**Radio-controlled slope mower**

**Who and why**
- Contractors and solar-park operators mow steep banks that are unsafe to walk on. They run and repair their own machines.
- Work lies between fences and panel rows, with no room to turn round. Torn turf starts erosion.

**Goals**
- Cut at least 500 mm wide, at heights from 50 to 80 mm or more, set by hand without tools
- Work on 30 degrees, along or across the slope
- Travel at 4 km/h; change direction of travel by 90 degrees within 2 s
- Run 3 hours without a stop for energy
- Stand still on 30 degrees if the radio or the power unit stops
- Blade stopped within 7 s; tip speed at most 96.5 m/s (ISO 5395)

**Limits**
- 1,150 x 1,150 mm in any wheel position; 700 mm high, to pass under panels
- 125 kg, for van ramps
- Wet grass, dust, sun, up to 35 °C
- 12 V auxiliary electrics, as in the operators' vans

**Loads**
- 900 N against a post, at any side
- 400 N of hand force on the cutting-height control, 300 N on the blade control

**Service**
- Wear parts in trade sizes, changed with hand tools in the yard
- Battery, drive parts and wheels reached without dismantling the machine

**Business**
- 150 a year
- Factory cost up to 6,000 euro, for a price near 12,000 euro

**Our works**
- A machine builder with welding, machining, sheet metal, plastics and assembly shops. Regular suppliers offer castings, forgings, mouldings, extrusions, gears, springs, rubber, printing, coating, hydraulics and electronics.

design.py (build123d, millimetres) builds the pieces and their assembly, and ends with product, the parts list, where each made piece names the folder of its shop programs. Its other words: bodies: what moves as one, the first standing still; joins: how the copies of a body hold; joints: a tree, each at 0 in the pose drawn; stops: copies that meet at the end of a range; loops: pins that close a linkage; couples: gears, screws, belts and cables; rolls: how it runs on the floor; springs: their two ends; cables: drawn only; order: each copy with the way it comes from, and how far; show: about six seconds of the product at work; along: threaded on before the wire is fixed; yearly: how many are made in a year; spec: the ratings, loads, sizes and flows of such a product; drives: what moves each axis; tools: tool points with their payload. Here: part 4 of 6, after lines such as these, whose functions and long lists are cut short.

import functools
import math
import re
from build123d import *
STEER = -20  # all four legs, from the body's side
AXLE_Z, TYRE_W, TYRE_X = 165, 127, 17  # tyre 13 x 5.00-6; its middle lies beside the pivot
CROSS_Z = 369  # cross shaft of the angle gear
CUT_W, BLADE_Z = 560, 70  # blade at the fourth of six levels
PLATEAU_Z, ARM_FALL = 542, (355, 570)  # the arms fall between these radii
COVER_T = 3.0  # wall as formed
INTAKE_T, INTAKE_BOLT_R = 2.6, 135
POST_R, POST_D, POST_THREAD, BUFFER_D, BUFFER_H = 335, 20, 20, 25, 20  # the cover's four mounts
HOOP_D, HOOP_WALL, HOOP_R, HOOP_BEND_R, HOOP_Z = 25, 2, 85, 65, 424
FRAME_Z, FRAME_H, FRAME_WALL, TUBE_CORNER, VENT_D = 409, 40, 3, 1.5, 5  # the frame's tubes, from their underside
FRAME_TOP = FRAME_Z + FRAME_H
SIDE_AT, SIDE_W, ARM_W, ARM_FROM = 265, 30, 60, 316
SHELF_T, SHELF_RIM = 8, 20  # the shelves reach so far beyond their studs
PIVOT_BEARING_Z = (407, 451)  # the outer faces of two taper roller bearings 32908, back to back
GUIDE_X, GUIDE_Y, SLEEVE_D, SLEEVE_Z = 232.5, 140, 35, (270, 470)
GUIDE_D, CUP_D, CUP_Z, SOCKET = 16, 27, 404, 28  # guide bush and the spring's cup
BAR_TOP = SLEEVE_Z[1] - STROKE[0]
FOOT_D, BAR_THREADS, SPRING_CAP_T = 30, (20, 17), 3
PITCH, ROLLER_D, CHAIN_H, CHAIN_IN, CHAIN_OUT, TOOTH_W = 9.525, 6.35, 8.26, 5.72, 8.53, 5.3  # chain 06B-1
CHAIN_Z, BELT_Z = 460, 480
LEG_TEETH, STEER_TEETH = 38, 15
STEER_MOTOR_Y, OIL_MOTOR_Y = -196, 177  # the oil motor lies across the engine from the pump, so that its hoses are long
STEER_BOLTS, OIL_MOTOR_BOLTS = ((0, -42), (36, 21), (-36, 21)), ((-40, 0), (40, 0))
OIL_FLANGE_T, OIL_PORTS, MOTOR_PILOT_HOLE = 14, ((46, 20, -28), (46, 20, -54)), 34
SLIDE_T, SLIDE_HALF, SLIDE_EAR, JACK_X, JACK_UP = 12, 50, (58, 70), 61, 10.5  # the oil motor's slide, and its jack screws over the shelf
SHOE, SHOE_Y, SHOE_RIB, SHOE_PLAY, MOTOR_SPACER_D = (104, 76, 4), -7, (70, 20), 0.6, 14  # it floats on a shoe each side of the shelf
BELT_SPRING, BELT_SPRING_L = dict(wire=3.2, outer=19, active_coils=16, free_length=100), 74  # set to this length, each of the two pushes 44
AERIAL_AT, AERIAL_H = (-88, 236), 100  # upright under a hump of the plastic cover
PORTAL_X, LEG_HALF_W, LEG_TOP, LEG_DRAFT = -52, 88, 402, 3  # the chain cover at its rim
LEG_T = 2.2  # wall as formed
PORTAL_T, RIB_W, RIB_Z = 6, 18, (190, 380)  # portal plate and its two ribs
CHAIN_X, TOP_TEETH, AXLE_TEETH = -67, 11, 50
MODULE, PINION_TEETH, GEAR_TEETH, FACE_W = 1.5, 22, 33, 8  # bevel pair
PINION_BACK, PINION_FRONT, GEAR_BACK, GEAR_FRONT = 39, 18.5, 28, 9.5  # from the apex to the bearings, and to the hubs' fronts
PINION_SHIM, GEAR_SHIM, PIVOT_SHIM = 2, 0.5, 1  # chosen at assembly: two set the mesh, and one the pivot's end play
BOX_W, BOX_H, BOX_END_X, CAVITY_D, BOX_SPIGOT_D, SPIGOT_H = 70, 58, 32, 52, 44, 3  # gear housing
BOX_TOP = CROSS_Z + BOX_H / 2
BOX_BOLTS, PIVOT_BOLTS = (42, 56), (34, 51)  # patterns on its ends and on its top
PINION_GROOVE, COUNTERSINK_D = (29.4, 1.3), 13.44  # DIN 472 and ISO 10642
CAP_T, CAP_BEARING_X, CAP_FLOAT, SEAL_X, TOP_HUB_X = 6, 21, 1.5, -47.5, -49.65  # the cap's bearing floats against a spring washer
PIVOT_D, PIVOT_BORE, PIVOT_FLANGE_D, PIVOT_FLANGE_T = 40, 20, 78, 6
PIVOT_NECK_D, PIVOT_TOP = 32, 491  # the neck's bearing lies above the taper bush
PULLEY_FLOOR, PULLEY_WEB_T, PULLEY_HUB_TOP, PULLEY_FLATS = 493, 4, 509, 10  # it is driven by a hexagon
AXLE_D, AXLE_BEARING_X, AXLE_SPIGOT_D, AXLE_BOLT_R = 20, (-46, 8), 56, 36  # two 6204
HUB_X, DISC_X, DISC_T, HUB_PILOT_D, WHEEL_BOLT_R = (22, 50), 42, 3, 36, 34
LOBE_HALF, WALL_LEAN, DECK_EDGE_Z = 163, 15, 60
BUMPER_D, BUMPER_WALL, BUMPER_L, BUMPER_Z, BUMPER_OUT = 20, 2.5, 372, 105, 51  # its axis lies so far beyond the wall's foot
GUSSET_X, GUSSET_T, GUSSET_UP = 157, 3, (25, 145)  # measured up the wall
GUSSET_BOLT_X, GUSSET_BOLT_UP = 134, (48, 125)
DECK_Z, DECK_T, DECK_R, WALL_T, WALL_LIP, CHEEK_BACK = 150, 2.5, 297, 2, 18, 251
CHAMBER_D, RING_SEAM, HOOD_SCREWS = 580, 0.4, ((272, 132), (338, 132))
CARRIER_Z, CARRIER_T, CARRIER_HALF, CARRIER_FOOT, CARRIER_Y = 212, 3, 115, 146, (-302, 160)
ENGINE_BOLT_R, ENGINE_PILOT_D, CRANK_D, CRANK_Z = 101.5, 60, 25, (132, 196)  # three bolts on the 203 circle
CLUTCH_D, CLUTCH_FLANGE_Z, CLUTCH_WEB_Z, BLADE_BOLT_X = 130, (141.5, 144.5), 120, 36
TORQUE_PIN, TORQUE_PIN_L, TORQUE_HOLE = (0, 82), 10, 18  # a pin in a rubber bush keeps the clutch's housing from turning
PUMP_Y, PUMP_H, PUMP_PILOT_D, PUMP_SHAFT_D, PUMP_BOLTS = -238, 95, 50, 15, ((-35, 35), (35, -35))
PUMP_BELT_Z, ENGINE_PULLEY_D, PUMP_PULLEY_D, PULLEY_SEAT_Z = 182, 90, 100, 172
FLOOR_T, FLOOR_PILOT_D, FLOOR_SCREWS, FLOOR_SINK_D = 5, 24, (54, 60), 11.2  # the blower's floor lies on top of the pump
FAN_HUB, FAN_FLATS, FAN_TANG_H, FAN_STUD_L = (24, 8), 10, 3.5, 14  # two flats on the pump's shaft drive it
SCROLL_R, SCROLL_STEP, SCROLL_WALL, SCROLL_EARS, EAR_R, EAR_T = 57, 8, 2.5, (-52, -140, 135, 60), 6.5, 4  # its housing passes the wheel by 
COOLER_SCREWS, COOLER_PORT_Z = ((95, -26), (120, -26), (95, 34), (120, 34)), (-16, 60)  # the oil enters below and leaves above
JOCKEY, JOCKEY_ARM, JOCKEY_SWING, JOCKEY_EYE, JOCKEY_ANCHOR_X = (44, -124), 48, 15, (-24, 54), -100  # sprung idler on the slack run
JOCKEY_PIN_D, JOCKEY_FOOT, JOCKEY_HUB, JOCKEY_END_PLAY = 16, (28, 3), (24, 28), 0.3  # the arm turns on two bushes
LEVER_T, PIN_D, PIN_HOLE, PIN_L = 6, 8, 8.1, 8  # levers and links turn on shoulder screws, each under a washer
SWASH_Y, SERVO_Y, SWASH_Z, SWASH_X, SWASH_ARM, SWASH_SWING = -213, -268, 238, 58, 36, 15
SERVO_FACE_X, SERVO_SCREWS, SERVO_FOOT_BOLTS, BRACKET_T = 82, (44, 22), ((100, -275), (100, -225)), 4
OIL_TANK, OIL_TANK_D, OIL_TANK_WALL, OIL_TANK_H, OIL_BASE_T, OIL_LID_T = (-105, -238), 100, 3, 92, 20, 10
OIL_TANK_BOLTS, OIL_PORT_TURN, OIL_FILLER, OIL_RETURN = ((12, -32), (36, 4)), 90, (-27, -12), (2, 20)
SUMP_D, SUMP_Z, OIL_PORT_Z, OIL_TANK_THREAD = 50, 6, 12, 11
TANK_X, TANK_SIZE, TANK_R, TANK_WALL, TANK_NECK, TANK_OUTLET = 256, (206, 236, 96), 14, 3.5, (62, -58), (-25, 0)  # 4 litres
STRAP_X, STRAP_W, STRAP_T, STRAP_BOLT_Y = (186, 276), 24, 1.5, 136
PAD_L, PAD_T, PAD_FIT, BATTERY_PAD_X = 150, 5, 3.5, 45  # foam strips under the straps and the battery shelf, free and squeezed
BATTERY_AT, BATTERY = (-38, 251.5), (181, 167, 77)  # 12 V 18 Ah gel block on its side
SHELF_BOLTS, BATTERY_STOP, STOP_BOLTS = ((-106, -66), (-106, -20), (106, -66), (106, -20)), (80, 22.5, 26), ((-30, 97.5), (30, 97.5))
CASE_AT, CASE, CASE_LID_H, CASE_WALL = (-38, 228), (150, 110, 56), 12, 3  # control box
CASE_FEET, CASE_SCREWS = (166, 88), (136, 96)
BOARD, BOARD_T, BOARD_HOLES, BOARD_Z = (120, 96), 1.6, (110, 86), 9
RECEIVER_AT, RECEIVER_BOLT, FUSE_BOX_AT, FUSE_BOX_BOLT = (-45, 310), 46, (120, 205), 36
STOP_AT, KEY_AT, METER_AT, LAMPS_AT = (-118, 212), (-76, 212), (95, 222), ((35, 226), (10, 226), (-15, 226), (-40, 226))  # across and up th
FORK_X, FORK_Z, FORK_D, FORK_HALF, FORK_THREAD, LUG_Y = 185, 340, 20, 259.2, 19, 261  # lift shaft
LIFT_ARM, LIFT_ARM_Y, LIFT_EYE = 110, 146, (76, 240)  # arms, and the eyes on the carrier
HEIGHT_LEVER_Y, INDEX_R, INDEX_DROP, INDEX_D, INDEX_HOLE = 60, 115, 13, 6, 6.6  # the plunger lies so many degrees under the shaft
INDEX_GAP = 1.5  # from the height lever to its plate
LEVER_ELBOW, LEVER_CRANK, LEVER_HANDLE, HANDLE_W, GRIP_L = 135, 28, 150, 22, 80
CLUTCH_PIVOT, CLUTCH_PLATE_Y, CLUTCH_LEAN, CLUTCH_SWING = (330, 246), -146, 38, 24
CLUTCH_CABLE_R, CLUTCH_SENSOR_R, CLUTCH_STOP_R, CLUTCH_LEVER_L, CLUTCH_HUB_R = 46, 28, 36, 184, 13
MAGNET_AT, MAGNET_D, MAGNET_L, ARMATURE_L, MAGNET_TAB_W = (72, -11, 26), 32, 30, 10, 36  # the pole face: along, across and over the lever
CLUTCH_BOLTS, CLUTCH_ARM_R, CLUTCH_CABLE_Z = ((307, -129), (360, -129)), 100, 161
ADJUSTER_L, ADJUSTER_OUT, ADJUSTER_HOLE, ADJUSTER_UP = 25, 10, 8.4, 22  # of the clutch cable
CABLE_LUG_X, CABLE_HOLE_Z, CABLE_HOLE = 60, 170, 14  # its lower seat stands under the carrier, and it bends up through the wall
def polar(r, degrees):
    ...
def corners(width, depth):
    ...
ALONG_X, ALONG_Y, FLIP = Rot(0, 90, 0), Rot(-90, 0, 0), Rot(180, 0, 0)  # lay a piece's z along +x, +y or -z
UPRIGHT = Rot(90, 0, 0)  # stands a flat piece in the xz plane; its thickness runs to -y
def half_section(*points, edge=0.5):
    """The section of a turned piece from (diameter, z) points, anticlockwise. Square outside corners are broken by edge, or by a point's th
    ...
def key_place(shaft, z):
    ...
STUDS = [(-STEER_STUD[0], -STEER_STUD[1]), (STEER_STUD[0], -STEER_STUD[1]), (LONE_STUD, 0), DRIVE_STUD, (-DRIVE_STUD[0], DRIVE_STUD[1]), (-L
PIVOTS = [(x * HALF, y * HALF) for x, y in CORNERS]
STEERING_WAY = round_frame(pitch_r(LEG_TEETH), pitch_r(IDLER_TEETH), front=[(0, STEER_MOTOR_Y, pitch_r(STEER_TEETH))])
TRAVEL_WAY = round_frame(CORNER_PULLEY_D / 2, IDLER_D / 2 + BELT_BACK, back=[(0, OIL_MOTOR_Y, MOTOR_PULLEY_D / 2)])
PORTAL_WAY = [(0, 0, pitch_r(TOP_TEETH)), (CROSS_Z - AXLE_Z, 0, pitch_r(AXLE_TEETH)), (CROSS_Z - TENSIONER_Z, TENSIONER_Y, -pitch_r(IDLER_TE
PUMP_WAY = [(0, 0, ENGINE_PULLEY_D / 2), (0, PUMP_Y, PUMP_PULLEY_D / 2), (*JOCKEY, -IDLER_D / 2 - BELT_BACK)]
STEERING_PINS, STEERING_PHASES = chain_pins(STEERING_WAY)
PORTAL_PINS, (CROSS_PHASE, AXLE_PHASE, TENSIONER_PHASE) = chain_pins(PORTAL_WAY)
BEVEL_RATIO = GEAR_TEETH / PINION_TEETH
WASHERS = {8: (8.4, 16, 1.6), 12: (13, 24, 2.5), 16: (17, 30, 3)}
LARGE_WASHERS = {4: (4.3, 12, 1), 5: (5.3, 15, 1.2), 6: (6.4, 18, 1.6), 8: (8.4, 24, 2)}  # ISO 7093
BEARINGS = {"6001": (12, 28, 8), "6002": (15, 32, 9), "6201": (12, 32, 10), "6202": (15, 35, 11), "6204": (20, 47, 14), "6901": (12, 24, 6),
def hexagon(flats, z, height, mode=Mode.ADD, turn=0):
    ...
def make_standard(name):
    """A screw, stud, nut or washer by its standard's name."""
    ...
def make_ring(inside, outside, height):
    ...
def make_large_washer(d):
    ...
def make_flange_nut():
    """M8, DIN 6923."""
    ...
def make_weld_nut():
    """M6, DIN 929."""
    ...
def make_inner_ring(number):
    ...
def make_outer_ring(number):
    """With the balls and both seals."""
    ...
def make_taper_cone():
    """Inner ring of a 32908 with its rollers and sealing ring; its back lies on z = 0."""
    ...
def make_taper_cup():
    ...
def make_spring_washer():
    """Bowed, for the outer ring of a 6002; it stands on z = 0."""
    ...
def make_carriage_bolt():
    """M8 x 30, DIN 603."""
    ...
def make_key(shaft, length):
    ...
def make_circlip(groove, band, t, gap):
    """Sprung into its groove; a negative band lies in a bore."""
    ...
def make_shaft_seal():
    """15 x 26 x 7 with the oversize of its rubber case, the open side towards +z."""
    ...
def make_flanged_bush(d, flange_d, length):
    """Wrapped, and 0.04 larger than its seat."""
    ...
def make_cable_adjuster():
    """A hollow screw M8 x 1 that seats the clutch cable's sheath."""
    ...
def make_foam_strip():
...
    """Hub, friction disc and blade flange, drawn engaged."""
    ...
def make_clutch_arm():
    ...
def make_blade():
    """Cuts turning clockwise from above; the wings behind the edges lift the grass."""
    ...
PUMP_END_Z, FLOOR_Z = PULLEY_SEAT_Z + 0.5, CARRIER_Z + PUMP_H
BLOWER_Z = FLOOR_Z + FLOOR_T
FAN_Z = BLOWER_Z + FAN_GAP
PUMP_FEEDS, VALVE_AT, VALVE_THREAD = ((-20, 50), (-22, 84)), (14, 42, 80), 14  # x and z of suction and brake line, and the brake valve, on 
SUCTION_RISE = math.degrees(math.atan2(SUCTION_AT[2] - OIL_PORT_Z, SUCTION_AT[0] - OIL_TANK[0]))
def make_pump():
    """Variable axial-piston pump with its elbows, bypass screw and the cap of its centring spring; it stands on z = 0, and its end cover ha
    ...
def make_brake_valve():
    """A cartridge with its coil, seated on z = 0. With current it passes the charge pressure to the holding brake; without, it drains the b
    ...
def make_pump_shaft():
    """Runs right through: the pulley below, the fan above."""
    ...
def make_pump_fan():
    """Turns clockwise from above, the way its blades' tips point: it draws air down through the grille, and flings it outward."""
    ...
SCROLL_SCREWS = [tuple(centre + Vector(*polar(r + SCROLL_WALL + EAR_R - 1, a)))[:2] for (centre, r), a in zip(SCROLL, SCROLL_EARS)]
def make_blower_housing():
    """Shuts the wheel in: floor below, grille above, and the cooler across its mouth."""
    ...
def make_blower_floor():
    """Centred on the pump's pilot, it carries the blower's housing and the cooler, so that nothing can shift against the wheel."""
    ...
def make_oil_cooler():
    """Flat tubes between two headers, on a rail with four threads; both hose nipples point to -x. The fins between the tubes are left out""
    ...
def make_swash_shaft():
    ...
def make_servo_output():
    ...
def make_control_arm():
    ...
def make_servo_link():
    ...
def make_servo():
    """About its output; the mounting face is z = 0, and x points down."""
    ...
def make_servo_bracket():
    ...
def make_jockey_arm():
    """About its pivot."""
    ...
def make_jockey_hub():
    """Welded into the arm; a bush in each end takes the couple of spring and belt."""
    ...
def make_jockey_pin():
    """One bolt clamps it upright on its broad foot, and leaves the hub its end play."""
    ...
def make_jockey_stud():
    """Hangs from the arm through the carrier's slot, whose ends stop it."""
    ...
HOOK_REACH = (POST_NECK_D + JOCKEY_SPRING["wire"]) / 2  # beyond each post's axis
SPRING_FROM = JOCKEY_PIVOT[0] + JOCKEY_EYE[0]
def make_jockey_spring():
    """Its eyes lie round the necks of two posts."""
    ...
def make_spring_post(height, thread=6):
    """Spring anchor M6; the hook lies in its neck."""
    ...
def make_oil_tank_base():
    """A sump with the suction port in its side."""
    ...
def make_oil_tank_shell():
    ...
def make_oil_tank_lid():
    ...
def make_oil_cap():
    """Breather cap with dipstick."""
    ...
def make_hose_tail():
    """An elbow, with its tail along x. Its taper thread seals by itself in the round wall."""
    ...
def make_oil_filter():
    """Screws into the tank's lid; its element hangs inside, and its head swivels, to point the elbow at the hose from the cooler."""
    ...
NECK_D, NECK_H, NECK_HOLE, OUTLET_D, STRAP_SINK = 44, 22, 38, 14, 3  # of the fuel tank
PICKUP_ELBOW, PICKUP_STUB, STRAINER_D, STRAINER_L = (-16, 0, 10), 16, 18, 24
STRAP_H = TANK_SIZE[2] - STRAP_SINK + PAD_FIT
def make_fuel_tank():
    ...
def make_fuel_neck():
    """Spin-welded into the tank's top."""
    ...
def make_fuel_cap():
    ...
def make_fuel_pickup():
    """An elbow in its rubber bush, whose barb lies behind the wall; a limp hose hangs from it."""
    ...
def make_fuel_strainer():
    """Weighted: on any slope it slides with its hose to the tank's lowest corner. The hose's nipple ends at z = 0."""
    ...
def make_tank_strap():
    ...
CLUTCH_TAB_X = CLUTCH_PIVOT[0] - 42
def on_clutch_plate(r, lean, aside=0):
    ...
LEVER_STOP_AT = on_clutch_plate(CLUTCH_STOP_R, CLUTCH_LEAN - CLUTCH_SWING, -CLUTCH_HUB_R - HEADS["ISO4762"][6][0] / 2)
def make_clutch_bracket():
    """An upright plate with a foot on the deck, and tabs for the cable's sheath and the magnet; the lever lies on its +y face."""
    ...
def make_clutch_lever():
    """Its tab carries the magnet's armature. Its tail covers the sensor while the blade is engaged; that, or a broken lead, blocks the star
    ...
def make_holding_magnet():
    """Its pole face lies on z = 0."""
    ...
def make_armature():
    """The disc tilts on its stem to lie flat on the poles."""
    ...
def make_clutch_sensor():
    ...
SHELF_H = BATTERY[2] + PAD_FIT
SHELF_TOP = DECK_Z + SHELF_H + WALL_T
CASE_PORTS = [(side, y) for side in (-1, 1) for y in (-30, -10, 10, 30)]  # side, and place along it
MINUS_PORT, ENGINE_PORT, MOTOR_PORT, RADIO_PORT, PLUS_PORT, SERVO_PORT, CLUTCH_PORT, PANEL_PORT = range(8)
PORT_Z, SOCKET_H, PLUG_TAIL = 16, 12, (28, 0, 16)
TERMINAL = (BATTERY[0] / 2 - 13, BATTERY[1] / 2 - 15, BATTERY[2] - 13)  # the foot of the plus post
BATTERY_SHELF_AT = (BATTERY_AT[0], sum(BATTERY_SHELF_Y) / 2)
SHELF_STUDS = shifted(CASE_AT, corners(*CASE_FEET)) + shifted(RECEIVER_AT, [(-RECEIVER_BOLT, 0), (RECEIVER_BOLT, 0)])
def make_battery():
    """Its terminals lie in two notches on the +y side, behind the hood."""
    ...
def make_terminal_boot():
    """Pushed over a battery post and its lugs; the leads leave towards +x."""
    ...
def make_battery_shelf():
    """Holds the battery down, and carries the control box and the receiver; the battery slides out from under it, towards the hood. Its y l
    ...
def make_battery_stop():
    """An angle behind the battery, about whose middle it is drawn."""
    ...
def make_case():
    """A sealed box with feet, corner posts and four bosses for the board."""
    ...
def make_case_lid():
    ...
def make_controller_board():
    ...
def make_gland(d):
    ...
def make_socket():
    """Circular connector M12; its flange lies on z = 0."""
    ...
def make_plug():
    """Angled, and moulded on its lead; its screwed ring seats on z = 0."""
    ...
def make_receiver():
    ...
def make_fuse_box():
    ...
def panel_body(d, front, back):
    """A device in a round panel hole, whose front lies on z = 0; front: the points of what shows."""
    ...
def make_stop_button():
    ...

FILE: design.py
def make_stop_head():
    with BuildPart() as head:
        revolve(half_section((0, 11), (20, 11), (20, 20), (40, 22), (40, 32), (30, 38), (0, 39), edge=0), Axis.Z)
    return head.part


def make_key_switch():
    with BuildPart() as switch:
        add(panel_body(22, ((29, 0), (29, 10, 2), (0, 10)), 45))
        with Locations((0, 0, 20)):
            Box(2.5, 20, 22)  # key
    return switch.part


def make_hour_meter():
    return panel_body(36, ((42, 0), (42, 5, 1.5), (32, 5), (32, 4), (0, 4)), 24)


@functools.cache
def make_lamp():
    return panel_body(12, ((15, 0), (15, 2), (10, 5), (0, 6)), 22)


@functools.cache
def make_panel_nut(d):
    with BuildPart() as nut:
        hexagon(d + 5, 0, 4)
        Hole(d / 2)
    return nut.part


# ================================================================ where things stand
def spin(degrees):
    return Rot(0, 0, degrees)


def up(z):
    return Pos(0, 0, z)


def from_below(x, y, z):
    return Pos(x, y, z) * FLIP


QUARTERS = [spin(a) for a in range(0, 360, 90)]
DIAGONALS = [Pos(x, y) * spin(math.degrees(math.atan2(y, x))) for x, y in PIVOTS]
LEGS = [Pos(x, y) * spin(STEER) for x, y in PIVOTS]
HEADS_AT, AXLES_AT = ([leg * up(z) * ALONG_X for leg in LEGS] for z in (CROSS_Z, AXLE_Z))
UPRIGHTS = [leg * spin(BEVEL_RATIO * CROSS_PHASE) for leg in LEGS]
CROSSES, AXLES = [head * spin(CROSS_PHASE) for head in HEADS_AT], [axle * spin(AXLE_PHASE) for axle in AXLES_AT]
STEERING_SPROCKETS = [Pos(x, y, CHAIN_Z) * spin(phase) for (x, y, r), phase in zip(STEERING_WAY, STEERING_PHASES) if r > 0]
CHAIN_IDLERS = [Pos(x, y, CHAIN_Z) * spin(phase) for (x, y, r), phase in zip(STEERING_WAY, STEERING_PHASES) if r < 0]
STEERING_SHAFT = Pos(0, STEER_MOTOR_Y) * spin(STEERING_SPROCKETS.pop(1).orientation.Z)
STEERING_DRIVE = Pos(0, STEER_MOTOR_Y, SHELF_Z) * spin(180)
MOTOR_PLUG = STEERING_DRIVE * Pos(*MOTOR_SOCKET) * ALONG_Y * FLIP
JACKS = [Pos(x, SIDE_AT + SIDE_W / 2, JACK_Z) * UPRIGHT for x in (-JACK_X, JACK_X)]
SPRING_SEATS = [Pos(x, OIL_MOTOR_Y + SLIDE_EAR[0] - LARGE_WASHERS[6][2] - BELT_SPRING_L, JACK_Z) * ALONG_Y for x in (-JACK_X, JACK_X)]
CONES = [leg * place for leg in LEGS for place in (up(PIVOT_BEARING_Z[0]), up(PIVOT_BEARING_Z[1]) * FLIP)]
TENSIONERS = [head * Pos(*PORTAL_WAY[2][:2]) for head in HEADS_AT]
TENSIONER_BACK_X = TENSIONER_FACE_X - BEARINGS["6201"][2]
OIL_SHAFT, PUMP_SHAFT, JOCKEY_AT = Pos(0, OIL_MOTOR_Y), Pos(0, PUMP_Y), Pos(*JOCKEY)
BLOWER, BRAKE_VALVE = PUMP_SHAFT * up(BLOWER_Z), PUMP_SHAFT * up(CARRIER_Z) * Pos(*VALVE_AT) * ALONG_Y
IDLERS = [Pos(x, y) for x, y in STUDS]
IDLER_WHEELS = [*(place * up(BELT_Z) for place in IDLERS), JOCKEY_AT * up(PUMP_BELT_Z)]
POSTS, INTAKE_BOLTS = ([Pos(*polar(r, a)) for a in range(45, 360, 90)] for r in (POST_R, INTAKE_BOLT_R))
SLEEVES = [Pos(x, y) for x, y in GUIDES]
WALLS = [spin(turn) * Location(wall_face(foot)) for turn, foot in LOBES]
BUMPERS = [spin(turn) * Pos(0, -foot - BUMPER_OUT, BUMPER_Z) * ALONG_X for turn, foot in LOBES]
BUMPER_BOLTS = [wall * Pos(x, y) for wall in WALLS for x in (-GUSSET_BOLT_X, GUSSET_BOLT_X) for y in GUSSET_BOLT_UP]
PANEL = WALLS[2]
LIFT_SIDES = (UPRIGHT, ALONG_Y)  # z points outward, to -y and to +y
HEIGHT_LEVER = Pos(FORK_X, HEIGHT_LEVER_Y, FORK_Z) * UPRIGHT * spin(-INDEX_DROP)
CLUTCH_FACE = Pos(CLUTCH_PIVOT[0], CLUTCH_PLATE_Y, CLUTCH_PIVOT[1]) * ALONG_Y
CLUTCH_LEVER = CLUTCH_FACE * up(0.1) * spin(CLUTCH_LEAN - 90)
CABLE_SEATS = [Pos(CLUTCH_TAB_X, CLUTCH_PLATE_Y + BRACKET_T + ADJUSTER_UP, on_clutch_plate(CLUTCH_CABLE_R, CLUTCH_LEAN)[1]) * ALONG_X * FLIP,
               Pos(CABLE_LUG_X + LEVER_T, -CLUTCH_ARM_R, CLUTCH_CABLE_Z) * ALONG_X]
MAGNET, SENSOR = CLUTCH_LEVER * Pos(*MAGNET_AT) * ALONG_Y, CLUTCH_LEVER * from_below(0, -CLUTCH_SENSOR_R, -0.9)
PLUNGER_AT, TORQUE_ARM = HEIGHT_LEVER * Pos(INDEX_R, 0), from_below(*TORQUE_PIN, DECK_UNDER)  # where the plunger's thread ends
LINK_TILT = math.degrees(math.atan2(LIFT_PIN[1] - LIFT_EYE[1], LIFT_PIN[0] - LIFT_EYE[0]))
SWASH, SERVO = (Pos(SWASH_X, y, SWASH_Z) * ALONG_X * spin(180) for y in (SWASH_Y, SERVO_Y))
LINK_PINS = [Pos(x, 0, z) * side * up(LIFT_ARM_Y + LEVER_T) for x, z in (LIFT_PIN, LIFT_EYE) for side in LIFT_SIDES]
SERVO_PINS, JOCKEY_PIN = [place * Pos(SWASH_ARM, 0, LEVER_T) for place in (SWASH, SERVO)], Pos(*JOCKEY_PIVOT)
UNDER_HEAD, BEHIND_PLATE, LINK_Y = up(PIN_L - WASHERS[8][2]), up(-LEVER_T) * FLIP, LIFT_ARM_Y + 1.5 * LEVER_T + 0.1
HOODS = [spin(0), spin(180)]  # pump and battery
SERVO_FACE = Pos(SERVO_FACE_X, SERVO_Y, SWASH_Z) * ALONG_X
POST_H = (14, 24, 20)  # the two posts of the jockey's spring, and that of the clutch cable
SPRING_Z = CARRIER_Z + POST_H[1]
OIL_LID = Pos(*OIL_TANK, CARRIER_Z + OIL_TANK_H)
OIL_PORT = Pos(*OIL_TANK, CARRIER_Z + OIL_PORT_Z) * spin(OIL_PORT_TURN) * ALONG_X * up(OIL_TANK_D / 2) * spin(-90 - SUCTION_RISE)
FUEL_TANK, CASE_PLACE = Pos(TANK_X, 0, DECK_Z), Pos(*CASE_AT, SHELF_TOP)
STRAINER = FUEL_TANK * Pos(TANK_NECK[0] - STRAINER_L / 2, TANK_NECK[1], TANK_WALL + STRAINER_D / 2) * ALONG_X
PORTS = [CASE_PLACE * Pos(side * CASE[0] / 2, y, PORT_Z) * Rot(0, side * 90, 0) for side, y in CASE_PORTS]
PLUGS = {k: PORTS[k] * up(SOCKET_H) * spin(90 if k == RADIO_PORT else 0) for k in (ENGINE_PORT, RADIO_PORT, SERVO_PORT, CLUTCH_PORT, PANEL_PORT)}
SMALL_PLUGS = [k for k in PLUGS if k != PANEL_PORT]
BOOTS = [Pos(*BATTERY_AT, DECK_Z) * Pos(side * TERMINAL[0], *TERMINAL[1:]) * ALONG_Y * spin(90 - 90 * side) for side in (1, -1)]  # plus and minus
BATTERY_BOLTS = shifted(BATTERY_AT, SHELF_BOLTS + STOP_BOLTS)


def across(x, y, z):
    """For a flat piece that stands in the xz plane, with its middle at y."""
    return Pos(x, y + LEVER_T / 2, z) * UPRIGHT

if __name__ == "__main__":
    std = make_standard
    assembly = Compound(children=[
        *[turn * Pos(0, SIDE_AT, FRAME_Z + FRAME_H / 2) * make_side_tube() for turn in QUARTERS],  # Side tube
        *[corner * up(FRAME_Z + FRAME_H / 2) * make_corner_arm() for corner in DIAGONALS],  # Corner arm
        *[corner * make_pivot_housing() for corner in DIAGONALS],  # Pivot housing
        *[corner * up(HOOP_Z) * make_hoop() for corner in DIAGONALS],  # Hoop
        spin(180) * up(SHELF_Z) * make_steering_shelf(),  # Steering shelf-1
        up(SHELF_Z) * make_drive_shelf(),  # Drive shelf-1
        *[place * make_jack_lug() for place in JACKS],  # Jack lug
        *[spin(a) * up(SHELF_Z) * make_idler_shelf() for a in (-90, 90)],  # Idler shelf
        *[place * make_guide_sleeve() for place in SLEEVES],  # Guide sleeve
        *[place * make_cover_post() for place in POSTS],  # Cover post
        *[Pos(FORK_X, y, FORK_Z) * UPRIGHT * make_shaft_lug() for y in (-LUG_Y, LUG_Y + SHELF_T)],  # Shaft lug
        Pos(FORK_X, HEIGHT_LEVER_Y + INDEX_GAP + SHELF_T, FORK_Z) * UPRIGHT * make_height_plate(),  # Height plate-1
        *[place * end * make_flanged_bush(GUIDE_D, 24, 17) for place in SLEEVES for end in (up(SLEEVE_Z[0]) * FLIP, up(CUP_Z))],  # Guide bush
        *[Pos(FORK_X, 0, FORK_Z) * side * up(LUG_Y) * FLIP * make_flanged_bush(12, 20, 9) for side in LIFT_SIDES],  # Lift bush
        *[place * make_taper_cup() for place in CONES],  # Pivot bearing outer
        *[place * make_idler_stud() for place in IDLERS],  # Idler stud
        *[place * make_idler_sprocket() for place in CHAIN_IDLERS],  # Chain idler
        *[place * up(CHAIN_IDLER_Z) * make_inner_ring("6201") for place in IDLERS],  # Chain idler ring
        *[place * make_idler_spacer() for place in IDLERS],  # Idler spacer
        *[place * up(IDLER_BEARING_Z - BELT_Z) * make_inner_ring("6201") for place in IDLER_WHEELS],  # Idler bearing inner
        *[place * up(IDLER_BEARING_Z - BELT_Z) * make_outer_ring("6201") for place in IDLER_WHEELS],  # Idler bearing outer
        *[place * make_belt_idler() for place in IDLER_WHEELS],  # Belt idler
        *[place * up(SHELF_Z) * FLIP * std("Idler bolt") for place in IDLERS],  # Idler bolt
        *[place * up(IDLER_BEARING_Z + 10) * make_flange_nut() for place in IDLERS],  # Idler nut
        OIL_SHAFT * up(OIL_MOTOR_Z) * make_oil_motor(),  # Oil motor-1
        OIL_SHAFT * up(OIL_MOTOR_Z) * make_oil_motor_shaft(),  # Oil motor shaft-1
        *[OIL_SHAFT * place * make_motor_shoe() for place in (up(FRAME_TOP), up(SHELF_Z - SHOE_PLAY) * Rot(0, 180, 0))],  # Motor shoe
        *[OIL_SHAFT * Pos(x, y) * make_motor_spacer() for x, y in OIL_MOTOR_BOLTS],  # Motor spacer
        OIL_SHAFT * up(SLIDE_Z) * make_motor_slide(),  # Motor slide-1
        *[place * FLIP * std("Jack screw") for place in JACKS],  # Jack screw
        *[place * make_spring_plug() for place in SPRING_SEATS],  # Spring plug
        *[place * make_belt_spring() for place in SPRING_SEATS],  # Belt spring
        *[place * up(BELT_SPRING_L) * make_large_washer(6) for place in SPRING_SEATS],  # Belt spring washer
        *[OIL_SHAFT * from_below(x, y, OIL_MOTOR_Z - OIL_FLANGE_T) * std("Oil motor bolt") for x, y in OIL_MOTOR_BOLTS],  # Oil motor bolt
        OIL_SHAFT * key_place(16, OIL_SHAFT_TOP - 14) * make_key(16, 20),  # Oil motor key-1
        OIL_SHAFT * make_motor_pulley(),  # Motor pulley-1
        OIL_SHAFT * up(MOTOR_WASHER_Z) * make_large_washer(6),  # Motor pulley washer-1
        OIL_SHAFT * up(MOTOR_WASHER_Z + LARGE_WASHERS[6][2]) * std("Motor pulley screw"),  # Motor pulley screw-1
        up(BELT_Z) * make_belt(TRAVEL_WAY),  # Travel belt-1
        STEERING_DRIVE * make_steering_motor(),  # Steering motor-1
        MOTOR_PLUG * make_motor_plug(),  # Motor plug-1
        STEERING_SHAFT * up(SHELF_Z) * make_steering_motor_shaft(),  # Steering motor shaft-1
        *[STEERING_DRIVE * Pos(x, y, SHELF_T) * std("Steering motor washer") for x, y in STEER_BOLTS],  # Steering motor washer
        *[STEERING_DRIVE * Pos(x, y, SHELF_T + WASHERS[8][2]) * std("Steering motor bolt") for x, y in STEER_BOLTS],  # Steering motor bolt
        STEERING_SHAFT * key_place(14, STEER_HUB_Z + 10) * make_key(14, 16),  # Steering motor key-1
        STEERING_SHAFT * up(CHAIN_Z) * FLIP * make_sprocket(STEER_TEETH, 14, 32, 20),  # Motor sprocket-1
        STEERING_SHAFT * up(CHAIN_Z + TOOTH_W / 2) * make_large_washer(6),  # Motor sprocket washer-1
        STEERING_SHAFT * up(CHAIN_Z + TOOTH_W / 2 + LARGE_WASHERS[6][2]) * std("Motor sprocket screw"),  # Motor sprocket screw-1
        up(CHAIN_Z) * make_chain(STEERING_PINS),  # Steering chain-1
        Pos(*AERIAL_AT, FRAME_TOP) * make_aerial(),  # Aerial-1
        *[place * up(POST_TOP) * make_buffer() for place in POSTS],  # Cover buffer
        make_cover(),  # Cover-1
        *[place * up(PLATEAU_Z) * make_large_washer(6) for place in POSTS],  # Cover washer
        *[place * up(PLATEAU_Z + LARGE_WASHERS[6][2]) * std("Cover screw") for place in POSTS],  # Cover screw
        up(PLATEAU_Z) * make_intake_hood(),  # Intake hood-1
        *[place * up(PLATEAU_Z + INTAKE_T) * std("Intake screw") for place in INTAKE_BOLTS],  # Intake screw
        *[place * up(PLATEAU_Z - COVER_T) * FLIP * std("Intake nut") for place in INTAKE_BOLTS],  # Intake nut

        *[leg * make_pivot() for leg in LEGS],  # Pivot
        *[place * make_taper_cone() for place in CONES],  # Pivot bearing inner
        *[leg * up(PIVOT_BEARING_Z[1]) * make_ring(PIVOT_D + 0.1, 50, PIVOT_SHIM) for leg in LEGS],  # Pivot shim
        *[leg * up(PIVOT_CLIP_Z) * make_circlip(37.5, 4.4, 1.75, 4) for leg in LEGS],  # Pivot circlip
        *[place * make_sprocket(LEG_TEETH, PIVOT_NECK_D, 70, 25) for place in STEERING_SPROCKETS],  # Steering sprocket
        *[place * make_taper_bush() for place in STEERING_SPROCKETS],  # Taper bush
        *[leg * Pos(x, y, BOX_TOP + PIVOT_FLANGE_T) * std("Pivot screw") for leg in LEGS for x, y in corners(*PIVOT_BOLTS)],  # Pivot screw
        *[shaft * make_upright_shaft() for shaft in UPRIGHTS],  # Upright shaft
        *[leg * up(LOWER_BEARING_Z) * make_inner_ring("6001") for leg in LEGS],  # Pinion bearing inner
        *[leg * up(LOWER_BEARING_Z) * make_outer_ring("6001") for leg in LEGS],  # Pinion bearing outer
        *[leg * up(LOWER_BEARING_Z - 1.2) * make_circlip(PINION_GROOVE[0], -2.9, 1.2, 6) for leg in LEGS],  # Pinion circlip
        *[leg * up(UPPER_BEARING_Z) * make_inner_ring("6901") for leg in LEGS],  # Pulley bearing inner
        *[leg * up(UPPER_BEARING_Z) * make_outer_ring("6901") for leg in LEGS],  # Pulley bearing outer
        *[shaft * up(LOWER_BEARING_Z - PINION_SHIM) * make_ring(12.1, 18, PINION_SHIM) for shaft in UPRIGHTS],  # Pinion shim
        *[shaft * key_place(12, PINION_KEY_Z) * make_key(12, PINION_KEY_L) for shaft in UPRIGHTS],  # Pinion key
        *[shaft * up(CROSS_Z) * make_bevel_gear(PINION_TEETH, GEAR_TEETH, 12, PINION_FRONT, PINION_BACK - PINION_SHIM, 22, 19) for shaft in UPRIGHTS],  # Bevel pinion
        *[shaft * up(CROSS_Z + PINION_FRONT) * FLIP * make_large_washer(5) for shaft in UPRIGHTS],  # Pinion washer
        *[shaft * up(CROSS_Z + PINION_FRONT - LARGE_WASHERS[5][2]) * FLIP * std("Pinion screw") for shaft in UPRIGHTS],  # Pinion screw
        *[shaft * up(PIVOT_TOP) * make_ring(12.1, 18, PULLEY_FLOOR - PIVOT_TOP) for shaft in UPRIGHTS],  # Pulley shim
        *[shaft * make_corner_pulley() for shaft in UPRIGHTS],  # Corner pulley
        *[shaft * up(PULLEY_HUB_TOP) * make_large_washer(5) for shaft in UPRIGHTS],  # Pulley washer
        *[shaft * up(PULLEY_HUB_TOP + LARGE_WASHERS[5][2]) * std("Pulley screw") for shaft in UPRIGHTS],  # Pulley screw
        *[leg * up(CROSS_Z) * make_gear_housing() for leg in LEGS],  # Gear housing
        *[head * make_gear_cap() for head in HEADS_AT],  # Gear cap
        *[head * Pos(u, v, BOX_END_X + CAP_T) * std("Cap screw") for head in HEADS_AT for u, v in corners(*BOX_BOLTS)],  # Cap screw
        *[shaft * make_cross_shaft() for shaft in CROSSES],  # Cross shaft
        *[shaft * key_place(15, GEAR_KEY_X) * make_key(15, 16) for shaft in CROSSES],  # Gear key
        *[shaft * FLIP * make_bevel_gear(GEAR_TEETH, PINION_TEETH, 15, GEAR_FRONT, GEAR_BACK - GEAR_SHIM, 28, 24) for shaft in CROSSES],  # Bevel gear
        *[head * up(-GEAR_BACK) * make_ring(15.1, 21, GEAR_SHIM) for head in HEADS_AT],  # Gear shim
        *[head * up(MAIN_BEARING_X) * make_inner_ring("6202") for head in HEADS_AT],  # Gear bearing inner
        *[head * up(MAIN_BEARING_X) * make_outer_ring("6202") for head in HEADS_AT],  # Gear bearing outer
        *[head * up(CAP_BEARING_X) * make_inner_ring("6002") for head in HEADS_AT],  # Cap bearing inner
        *[head * up(CAP_BEARING_X) * make_outer_ring("6002") for head in HEADS_AT],  # Cap bearing outer
        *[head * up(CAP_BEARING_X + BEARINGS["6002"][2]) * make_spring_washer() for head in HEADS_AT],  # Bearing spring washer
        *[head * up(SEAL_X) * make_shaft_seal() for head in HEADS_AT],  # Shaft seal
        *[shaft * key_place(12, TOP_KEY_X) * make_key(12, TOP_KEY_L) for shaft in CROSSES],  # Sprocket key
        *[shaft * up(CHAIN_X) * make_sprocket(TOP_TEETH, 12, 22, TOP_HUB_X - SPROCKET_FACE_X) for shaft in CROSSES],  # Top sprocket
        *[shaft * up(SPROCKET_FACE_X) * FLIP * make_large_washer(5) for shaft in CROSSES],  # Sprocket washer
        *[shaft * up(SPROCKET_FACE_X - LARGE_WASHERS[5][2]) * FLIP * std("Sprocket screw") for shaft in CROSSES],  # Sprocket screw
        *[leg * make_portal_plate() for leg in LEGS],  # Portal plate
        *[leg * on_cover_wall(side, 0, -PORTAL_T) * make_portal_rib() for leg in LEGS for side in (-1, 1)],  # Portal rib
        *[head * from_below(u, v, PORTAL_BACK_X) * std("Portal screw") for head in HEADS_AT for u, v in corners(*BOX_BOLTS)],  # Portal screw
        *[axle * make_axle_housing() for axle in AXLES_AT],  # Axle housing
        *[axle * from_below(*polar(AXLE_BOLT_R, a), PORTAL_BACK_X) * std("Axle housing screw") for axle in AXLES_AT for a in range(45, 360, 90)],  # Axle housing screw
        *[axle * up(x) * make_inner_ring("6204") for axle in AXLES_AT for x in AXLE_BEARING_X],  # Axle bearing inner
        *[axle * up(x) * make_outer_ring("6204") for axle in AXLES_AT for x in AXLE_BEARING_X],  # Axle bearing outer
        *[axle * make_axle() for axle in AXLES],  # Axle
        *[axle * make_axle_spacer() for axle in AXLES],  # Axle spacer
        *[axle * key_place(AXLE_D, AXLE_KEY_X) * make_key(AXLE_D, 20) for axle in AXLES],  # Axle key
        *[axle * up(CHAIN_X) * make_sprocket(AXLE_TEETH, AXLE_D, 40, AXLE_BEARING_X[0] - SPROCKET_FACE_X, 28) for axle in AXLES],  # Axle sprocket
        *[axle * key_place(AXLE_D, HUB_KEY_X) * make_key(AXLE_D, 20) for axle in AXLES],  # Hub key
        *[axle * make_wheel_hub() for axle in AXLES],  # Wheel hub
        *[axle * up(HUB_X[1]) * std("Axle washer") for axle in AXLES],  # Axle washer
        *[axle * up(HUB_X[1] + WASHERS[16][2]) * std("Axle nut") for axle in AXLES],  # Axle nut
        *[axle * up(TYRE_X) * make_rim() for axle in AXLES],  # Rim
        *[axle * up(TYRE_X) * make_tyre() for axle in AXLES],  # Tyre
        *[axle * Pos(*polar(WHEEL_BOLT_R, a), DISC_X + DISC_T) * std("Wheel bolt") for axle in AXLES for a in range(45, 360, 90)],  # Wheel bolt
        *[head * up(CHAIN_X) * make_portal_chain() for head in HEADS_AT],  # Portal chain
        *[place * up(PORTAL_X) * make_carriage_bolt() for place in TENSIONERS],  # Tensioner bolt
        *[place * make_tensioner_stud() for place in TENSIONERS],  # Tensioner stud
        *[place * up(TENSIONER_BACK_X) * make_inner_ring("6201") for place in TENSIONERS],  # Idler sprocket ring
        *[place * up(CHAIN_X) * spin(TENSIONER_PHASE) * make_idler_sprocket() for place in TENSIONERS],  # Idler sprocket
        *[place * up(TENSIONER_BACK_X) * FLIP * make_flange_nut() for place in TENSIONERS],  # Tensioner nut
        *[leg * make_chain_cover() for leg in LEGS],  # Chain cover
        *[leg * place * make_ring(5, 12, 1) for leg in LEGS for place in cover_screw_places(LEG_T)],  # Chain cover washer
        *[leg * place * std("Chain cover screw") for leg in LEGS for place in cover_screw_places(LEG_T + 0.9)],  # Chain cover screw

        Pos(FORK_X, 0, FORK_Z) * ALONG_Y * make_lift_shaft(),  # Lift shaft-1
        *[across(FORK_X, side * (LIFT_ARM_Y + LEVER_T / 2), FORK_Z) * spin(180 - ARM_TILT) * make_lift_arm() for side in (-1, 1)],  # Lift arm
        HEIGHT_LEVER * make_height_lever(),  # Height lever-1
        *[Pos(FORK_X, 0, FORK_Z) * side * up(FORK_HALF) * make_shoulder_screw(12, 12) for side in LIFT_SIDES],  # Lift pivot screw
        *[across(LIFT_EYE[0], side * LINK_Y, LIFT_EYE[1]) * spin(LINK_TILT) * make_lift_link() for side in (-1, 1)],  # Lift link
        *[place * make_shoulder_screw(PIN_D, PIN_L) for place in LINK_PINS],  # Link screw
        *[place * UNDER_HEAD * std("Link washer") for place in LINK_PINS],  # Link washer
        *[place * BEHIND_PLATE * std("Link nut") for place in LINK_PINS],  # Link nut
        *[place * make_grip() for place in (HEIGHT_LEVER * Pos(LEVER_ELBOW, 0) * spin(LEVER_CRANK) * Pos(LEVER_HANDLE, 0), CLUTCH_LEVER * Pos(CLUTCH_LEVER_L, 0))],  # Grip
        PLUNGER_AT * up(20) * make_plunger_body(),  # Plunger body-1
        PLUNGER_AT * up(20) * make_plunger_pin(),  # Plunger pin-1
        PLUNGER_AT * up(LEVER_T) * std("Plunger nut"),  # Plunger nut-1
        *[place * up(CUP_Z + 1) * make_lift_spring() for place in SLEEVES],  # Lift spring

        up(DECK_UNDER) * make_deck_plate(),  # Deck plate-1
        up(DECK_EDGE_Z) * make_deck_ring(),  # Deck ring-1
        make_pump_hood(),  # Pump hood-1
        spin(180) * make_battery_hood(),  # Battery hood-1
        *[turn * Pos(x, 0) * Location(Plane.YZ) * make_hood_lug() for turn in HOODS for x in (WALL_T - LOBE_HALF, LOBE_HALF - WALL_T - LEVER_T)],  # Hood lug
        *[turn * Pos(0, y, z) * Rot(0, side * 90, 0) * up(LOBE_HALF) * std("Hood screw") for turn in HOODS for side in (-1, 1) for y, z in HOOD_SCREWS],  # Hood screw
        *[spin(a) * make_end_wall() for a in (90, 270)],  # End wall
        *[wall * make_left_gusset() for wall in WALLS],  # Left gusset
        *[wall * make_right_gusset() for wall in WALLS],  # Right gusset
        *[place * make_bumper() for place in BUMPERS],  # Bumper
        *[place * end * up(BUMPER_L / 2) * make_tube_plug() for place in BUMPERS for end in (FLIP, Pos())],  # Tube plug
        *[place * up(GUSSET_T) * std("Bumper bolt") for place in BUMPER_BOLTS],  # Bumper bolt
        *[place * up(-WALL_T) * FLIP * std("Bumper nut") for place in BUMPER_BOLTS],  # Bumper nut
        *[place * make_guide_foot() for place in SLEEVES],  # Guide foot
        *[place * make_guide_bar() for place in SLEEVES],  # Guide bar
        *[place * up(DECK_UNDER) * FLIP * std("Guide washer") for place in SLEEVES],  # Guide washer
        *[place * up(DECK_UNDER - WASHERS[8][2]) * FLIP * std("Guide bolt") for place in SLEEVES],  # Guide bolt
        *[place * up(BAR_TOP) * make_spring_cap() for place in SLEEVES],  # Spring cap
        *[place * up(BAR_TOP + SPRING_CAP_T) * std("Spring screw") for place in SLEEVES],  # Spring screw
        make_carrier(),  # Carrier-1
        *[across(LIFT_EYE[0], side * (LIFT_ARM_Y + LEVER_T / 2), LIFT_EYE[1]) * make_lift_eye() for side in (-1, 1)],  # Lift eye
        *[Pos(x, y, DECK_Z + CARRIER_T) * std("Carrier bolt") for x, y in CARRIER_BOLTS],  # Carrier bolt
        *[from_below(x, y, DECK_UNDER) * std("Carrier nut") for x, y in CARRIER_BOLTS],  # Carrier nut
        up(CARRIER_Z) * make_engine(),  # Engine-1
        up(CARRIER_Z) * make_engine_shroud(),  # Engine shroud-1
        up(CARRIER_Z) * make_engine_silencer(),  # Silencer-1
        up(CARRIER_Z) * make_silencer_guard(),  # Silencer guard-1
        up(CARRIER_Z) * make_engine_starter(),  # Starter-1
        up(CARRIER_Z) * make_crankshaft(),  # Crankshaft-1
        *[from_below(x, y, CARRIER_UNDER) * std("Engine bolt") for x, y in ENGINE_BOLTS],  # Engine bolt
        key_place(CRANK_D, sum(CRANK_Z) / 2) * make_key(CRANK_D, 56),  # Crank key-1
        make_engine_pulley(),  # Engine pulley-1
        make_clutch_housing(),  # Clutch housing-1
        make_clutch_rotor(),  # Clutch rotor-1
        make_clutch_arm(),  # Clutch arm-1
        Pos(*TORQUE_PIN, DECK_UNDER) * make_torque_bush(),  # Torque bush-1
        TORQUE_ARM * make_shoulder_screw(PIN_D, TORQUE_PIN_L),  # Torque pin screw-1
        TORQUE_ARM * up(TORQUE_PIN_L - WASHERS[8][2]) * std("Torque pin washer"),  # Torque pin washer-1
        Pos(*TORQUE_PIN, DECK_Z) * make_weld_nut(),  # Clutch nut-1
        from_below(0, 0, CLUTCH_WEB_Z) * std("Crank bolt"),  # Crank bolt-1
        up(BLADE_Z) * make_blade(),  # Blade-1
        *[from_below(x, 0, BLADE_Z) * std("Blade bolt") for x in (-BLADE_BOLT_X, BLADE_BOLT_X)],  # Blade bolt
        PUMP_SHAFT * up(CARRIER_Z) * make_pump(),  # Pump-1
        PUMP_SHAFT * up(CARRIER_Z) * make_pump_shaft(),  # Pump shaft-1
        *[PUMP_SHAFT * from_below(x, y, CARRIER_UNDER) * std("Pump bolt") for x, y in PUMP_BOLTS],  # Pump bolt
        PUMP_SHAFT * key_place(PUMP_SHAFT_D, (PUMP_END_Z + CRANK_Z[1]) / 2) * make_key(PUMP_SHAFT_D, 20),  # Pump key-1
        PUMP_SHAFT * make_pump_pulley(),  # Pump pulley-1
        PUMP_SHAFT * up(PULLEY_SEAT_Z) * FLIP * make_large_washer(6),  # Pump pulley washer-1
        PUMP_SHAFT * up(PULLEY_SEAT_Z - LARGE_WASHERS[6][2]) * FLIP * std("Pump pulley screw"),  # Pump pulley screw-1
        BRAKE_VALVE * make_brake_valve(),  # Brake valve-1
        PUMP_SHAFT * up(FLOOR_Z) * make_blower_floor(),  # Blower floor-1
        *[BLOWER * Pos(x, y) * std("Blower floor screw") for x, y in corners(*FLOOR_SCREWS)],  # Blower floor screw
        PUMP_SHAFT * up(FAN_Z) * make_pump_fan(),  # Pump fan-1
        PUMP_SHAFT * up(FAN_Z + FAN_HUB[1]) * std("Fan nut"),  # Fan nut-1
        BLOWER * make_blower_housing(),  # Blower housing-1
        *[BLOWER * Pos(x, y, EAR_T) * std("Blower screw") for x, y in SCROLL_SCREWS],  # Blower screw
        BLOWER * make_oil_cooler(),  # Oil cooler-1
        *[PUMP_SHAFT * from_below(x, y, FLOOR_Z) * std("Cooler screw") for x, y in COOLER_SCREWS],  # Cooler screw
        up(PUMP_BELT_Z) * make_belt(PUMP_WAY),  # Pump belt-1
        JOCKEY_PIN * up(JOCKEY_Z) * make_jockey_arm(),  # Jockey arm-1
        JOCKEY_PIN * up(JOCKEY_Z) * make_jockey_hub(),  # Jockey hub-1
        *[JOCKEY_PIN * up(JOCKEY_Z) * end * make_flanged_bush(JOCKEY_PIN_D, JOCKEY_HUB[0], 12) for end in (FLIP, up(JOCKEY_HUB[1]))],  # Jockey bush
        JOCKEY_PIN * make_jockey_pin(),  # Jockey pin-1
        JOCKEY_PIN * up(JOCKEY_PIN_TOP) * make_large_washer(8),  # Jockey pivot washer-1
        JOCKEY_PIN * up(JOCKEY_PIN_TOP + LARGE_WASHERS[8][2]) * std("Jockey pivot screw"),  # Jockey pivot screw-1
        from_below(*JOCKEY_PIVOT, CARRIER_UNDER) * std("Jockey pivot nut"),  # Jockey pivot nut-1
        JOCKEY_AT * make_jockey_stud(),  # Jockey stud-1
        JOCKEY_AT * up(JOCKEY_Z + LEVER_T) * std("Jockey bolt"),  # Jockey bolt-1
        JOCKEY_AT * up(JOCKEY_SEAT - 10) * FLIP * make_flange_nut(),  # Jockey nut-1

        Pos(SPRING_FROM, SPRING_LINE_Y, JOCKEY_Z + LEVER_T) * make_spring_post(POST_H[0]),  # Short post-1
        Pos(JOCKEY_ANCHOR_X, SPRING_LINE_Y, CARRIER_Z) * make_spring_post(POST_H[1], 12),  # Anchor post-1
        from_below(JOCKEY_ANCHOR_X, SPRING_LINE_Y, CARRIER_UNDER) * std("Anchor nut"),  # Anchor nut-1
        Pos(JOCKEY_ANCHOR_X - HOOK_REACH, SPRING_LINE_Y, SPRING_Z) * ALONG_X * spin(90) * make_jockey_spring(),  # Jockey spring-1
        SWASH * make_swash_shaft(),  # Swash shaft-1
        up(CARRIER_Z) * make_servo_bracket(),  # Servo bracket-1
        *[from_below(x, y, CARRIER_UNDER) * std("Servo bracket screw") for x, y in SERVO_FOOT_BOLTS],  # Servo bracket screw
        SERVO_FACE * make_servo(),  # Servo-1
        SERVO * up(LEVER_T) * FLIP * make_servo_output(),  # Servo output-1
        *[SERVO_FACE * from_below(u, v, -BRACKET_T) * std("Servo screw") for v, u in corners(*SERVO_SCREWS)],  # Servo screw
        *[place * make_control_arm() for place in (SWASH, SERVO)],  # Control arm
        *[place * make_large_washer(4) for place in (SWASH * up(LEVER_T), SERVO * FLIP)],  # Arm washer
        *[place * up(LARGE_WASHERS[4][2]) * std("Arm screw") for place in (SWASH * up(LEVER_T), SERVO * FLIP)],  # Arm screw
        SERVO * Pos(SWASH_ARM, 0, LEVER_T + 0.1) * spin(-90) * make_servo_link(),  # Servo link-1
        *[place * make_shoulder_screw(PIN_D, PIN_L) for place in SERVO_PINS],  # Servo link screw
        *[place * UNDER_HEAD * std("Servo link washer") for place in SERVO_PINS],  # Servo link washer
        *[place * BEHIND_PLATE * std("Servo link nut") for place in SERVO_PINS],  # Servo link nut
        Pos(*OIL_TANK, CARRIER_Z) * make_oil_tank_base(),  # Oil tank base-1
        Pos(*OIL_TANK, CARRIER_Z + OIL_BASE_T) * make_oil_tank_shell(),  # Oil tank shell-1
        OIL_LID * make_oil_tank_lid(),  # Oil tank lid-1
        OIL_LID * Pos(*OIL_FILLER) * make_oil_cap(),  # Oil cap-1
        OIL_PORT * make_hose_tail(),  # Hose tail-1
        *[from_below(x, y, CARRIER_UNDER) * std("Oil tank screw") for x, y in shifted(OIL_TANK, OIL_TANK_BOLTS)],  # Oil tank screw
        OIL_LID * Pos(*OIL_RETURN) * make_oil_filter(),  # Oil filter-1
        FUEL_TANK * make_fuel_tank(),  # Fuel tank-1
        FUEL_TANK * Pos(*TANK_NECK, TANK_SIZE[2]) * make_fuel_neck(),  # Fuel neck-1
        FUEL_TANK * Pos(*TANK_NECK, TANK_SIZE[2] + NECK_H) * make_fuel_cap(),  # Fuel cap-1
        FUEL_TANK * Pos(*TANK_OUTLET, TANK_SIZE[2]) * make_fuel_pickup(),  # Fuel pickup-1
        STRAINER * make_fuel_strainer(),  # Fuel strainer-1
        *[Pos(x, 0, DECK_Z) * make_tank_strap() for x in STRAP_X],  # Tank strap
        *[Pos(x, 0, DECK_Z + STRAP_H) * make_foam_strip() for x in STRAP_X],  # Strap pad
        *[Pos(x, y, DECK_Z + STRAP_T) * std("Strap bolt") for x, y in STRAP_BOLTS],  # Strap bolt
        *[from_below(x, y, DECK_UNDER) * std("Strap nut") for x, y in STRAP_BOLTS],  # Strap nut
        make_clutch_bracket(),  # Clutch bracket-1
        *[Pos(x, y, DECK_Z + BRACKET_T) * std("Clutch bracket bolt") for x, y in CLUTCH_BOLTS],  # Clutch bracket bolt
        *[from_below(x, y, DECK_UNDER) * std("Clutch bracket nut") for x, y in CLUTCH_BOLTS],  # Clutch bracket nut
        CLUTCH_LEVER * make_clutch_lever(),  # Clutch lever-1
        CLUTCH_FACE * make_shoulder_screw(PIN_D, PIN_L),  # Clutch pivot screw-1
        CLUTCH_FACE * UNDER_HEAD * std("Clutch pivot washer"),  # Clutch pivot washer-1
        CLUTCH_FACE * up(-BRACKET_T) * FLIP * std("Clutch pivot nut"),  # Clutch pivot nut-1
        CLUTCH_LEVER * Pos(CLUTCH_CABLE_R, 0, LEVER_T) * make_spring_post(POST_H[2]),  # Cable post-1
        Pos(LEVER_STOP_AT[0], CLUTCH_PLATE_Y, LEVER_STOP_AT[1]) * ALONG_Y * std("Lever stop"),  # Lever stop-1
        MAGNET * make_holding_magnet(),  # Holding magnet-1
        MAGNET * up(MAGNET_L + BRACKET_T) * std("Magnet screw"),  # Magnet screw-1
        MAGNET * make_armature(),  # Armature-1
        MAGNET * up(-ARMATURE_L - LEVER_T) * FLIP * std("Armature screw"),  # Armature screw-1
        SENSOR * make_clutch_sensor(),  # Clutch sensor-1
        Pos(CABLE_LUG_X, -CLUTCH_ARM_R, CLUTCH_CABLE_Z) * Location(Plane.YZ) * make_cable_lug(),  # Cable lug-1
        *[place * make_cable_adjuster() for place in (CABLE_SEATS[0] * up(ADJUSTER_OUT), CABLE_SEATS[1])],  # Cable adjuster
        *[place * std("Adjuster nut") for place in (CABLE_SEATS[0], CABLE_SEATS[0] * up(-BRACKET_T) * FLIP, CABLE_SEATS[1] * up(-LEVER_T) * FLIP)],  # Adjuster nut
        Pos(*BATTERY_AT, DECK_Z) * make_battery(),  # Battery-1
        *[place * make_terminal_boot() for place in BOOTS],  # Terminal boot
        Pos(*BATTERY_SHELF_AT, DECK_Z) * spin(90) * make_battery_shelf(),  # Battery shelf-1
        Pos(*BATTERY_AT, DECK_Z) * make_battery_stop(),  # Battery stop-1
        *[Pos(*BATTERY_AT) * Pos(x, 0, DECK_Z + SHELF_H) * make_foam_strip() for x in (-BATTERY_PAD_X, BATTERY_PAD_X)],  # Battery pad
        *[Pos(x, y, DECK_Z + WALL_T) * std("Shelf bolt") for x, y in BATTERY_BOLTS],  # Shelf bolt
        *[from_below(x, y, DECK_UNDER) * make_weld_nut() for x, y in BATTERY_BOLTS],  # Shelf nut
        CASE_PLACE * make_case(),  # Control case-1
        *[Pos(x, y, SHELF_TOP - WALL_T) * std("Shelf stud") for x, y in SHELF_STUDS],  # Shelf stud
        *[Pos(x, y, SHELF_TOP + 4) * std("Stud nut") for x, y in SHELF_STUDS],  # Stud nut
        *[PORTS[k] * make_gland(12) for k in (MINUS_PORT, PLUS_PORT)],  # Gland
        PORTS[MOTOR_PORT] * make_gland(16),  # Motor gland-1
        *[PORTS[k] * make_socket() for k in SMALL_PLUGS],  # Socket
        *[PLUGS[k] * make_plug() for k in SMALL_PLUGS],  # Plug
        PORTS[PANEL_PORT] * make_socket(),  # Panel socket-1
        PLUGS[PANEL_PORT] * make_plug(),  # Panel plug-1
        CASE_PLACE * up(BOARD_Z) * make_controller_board(),  # Controller board-1
        *[CASE_PLACE * Pos(x, y, BOARD_Z + BOARD_T) * std("Board screw") for x, y in corners(*BOARD_HOLES)],  # Board screw
        CASE_PLACE * up(CASE[2] - CASE_LID_H) * make_case_lid(),  # Control case lid-1
        *[CASE_PLACE * Pos(x, y, CASE[2]) * std("Lid screw") for x, y in corners(*CASE_SCREWS)],  # Lid screw
        Pos(*RECEIVER_AT, SHELF_TOP) * make_receiver(),  # Receiver-1
        Pos(*FUSE_BOX_AT, DECK_Z) * make_fuse_box(),  # Fuse box-1
        *[Pos(FUSE_BOX_AT[0], FUSE_BOX_AT[1] + y, DECK_Z + 5) * std("Fuse box screw") for y in (-FUSE_BOX_BOLT, FUSE_BOX_BOLT)],  # Fuse box screw
        *[from_below(FUSE_BOX_AT[0], FUSE_BOX_AT[1] + y, DECK_UNDER) * std("Fuse box nut") for y in (-FUSE_BOX_BOLT, FUSE_BOX_BOLT)],  # Fuse box nut
        PANEL * Pos(*STOP_AT) * make_stop_button(),  # Stop button-1
        PANEL * Pos(*KEY_AT) * make_key_switch(),  # Key switch-1
        *[PANEL * from_below(*at, -WALL_T) * make_panel_nut(22) for at in (STOP_AT, KEY_AT)],  # Switch nut
        PANEL * Pos(*METER_AT) * make_hour_meter(),  # Hour meter-1
        PANEL * from_below(*METER_AT, -WALL_T) * make_panel_nut(36),  # Meter nut-1
        *[PANEL * Pos(*at) * make_lamp() for at in LAMPS_AT],  # Lamp
        *[PANEL * from_below(*at, -WALL_T) * make_panel_nut(12) for at in LAMPS_AT],  # Lamp nut
        PANEL * Pos(*STOP_AT) * make_stop_head(),  # Stop head-1
    ])


# ================================================================ list of pieces
YELLOW, BLACK, ZINC = "#f2c40c paint", "black paint", "zinc steel"
S235, S355, C45, ALUMINIUM, TURNING_STEEL = "mild steel S235", "structural steel S355", "steel C45", "aluminium 6061-T6", "free-cutting steel 11SMnPb30"
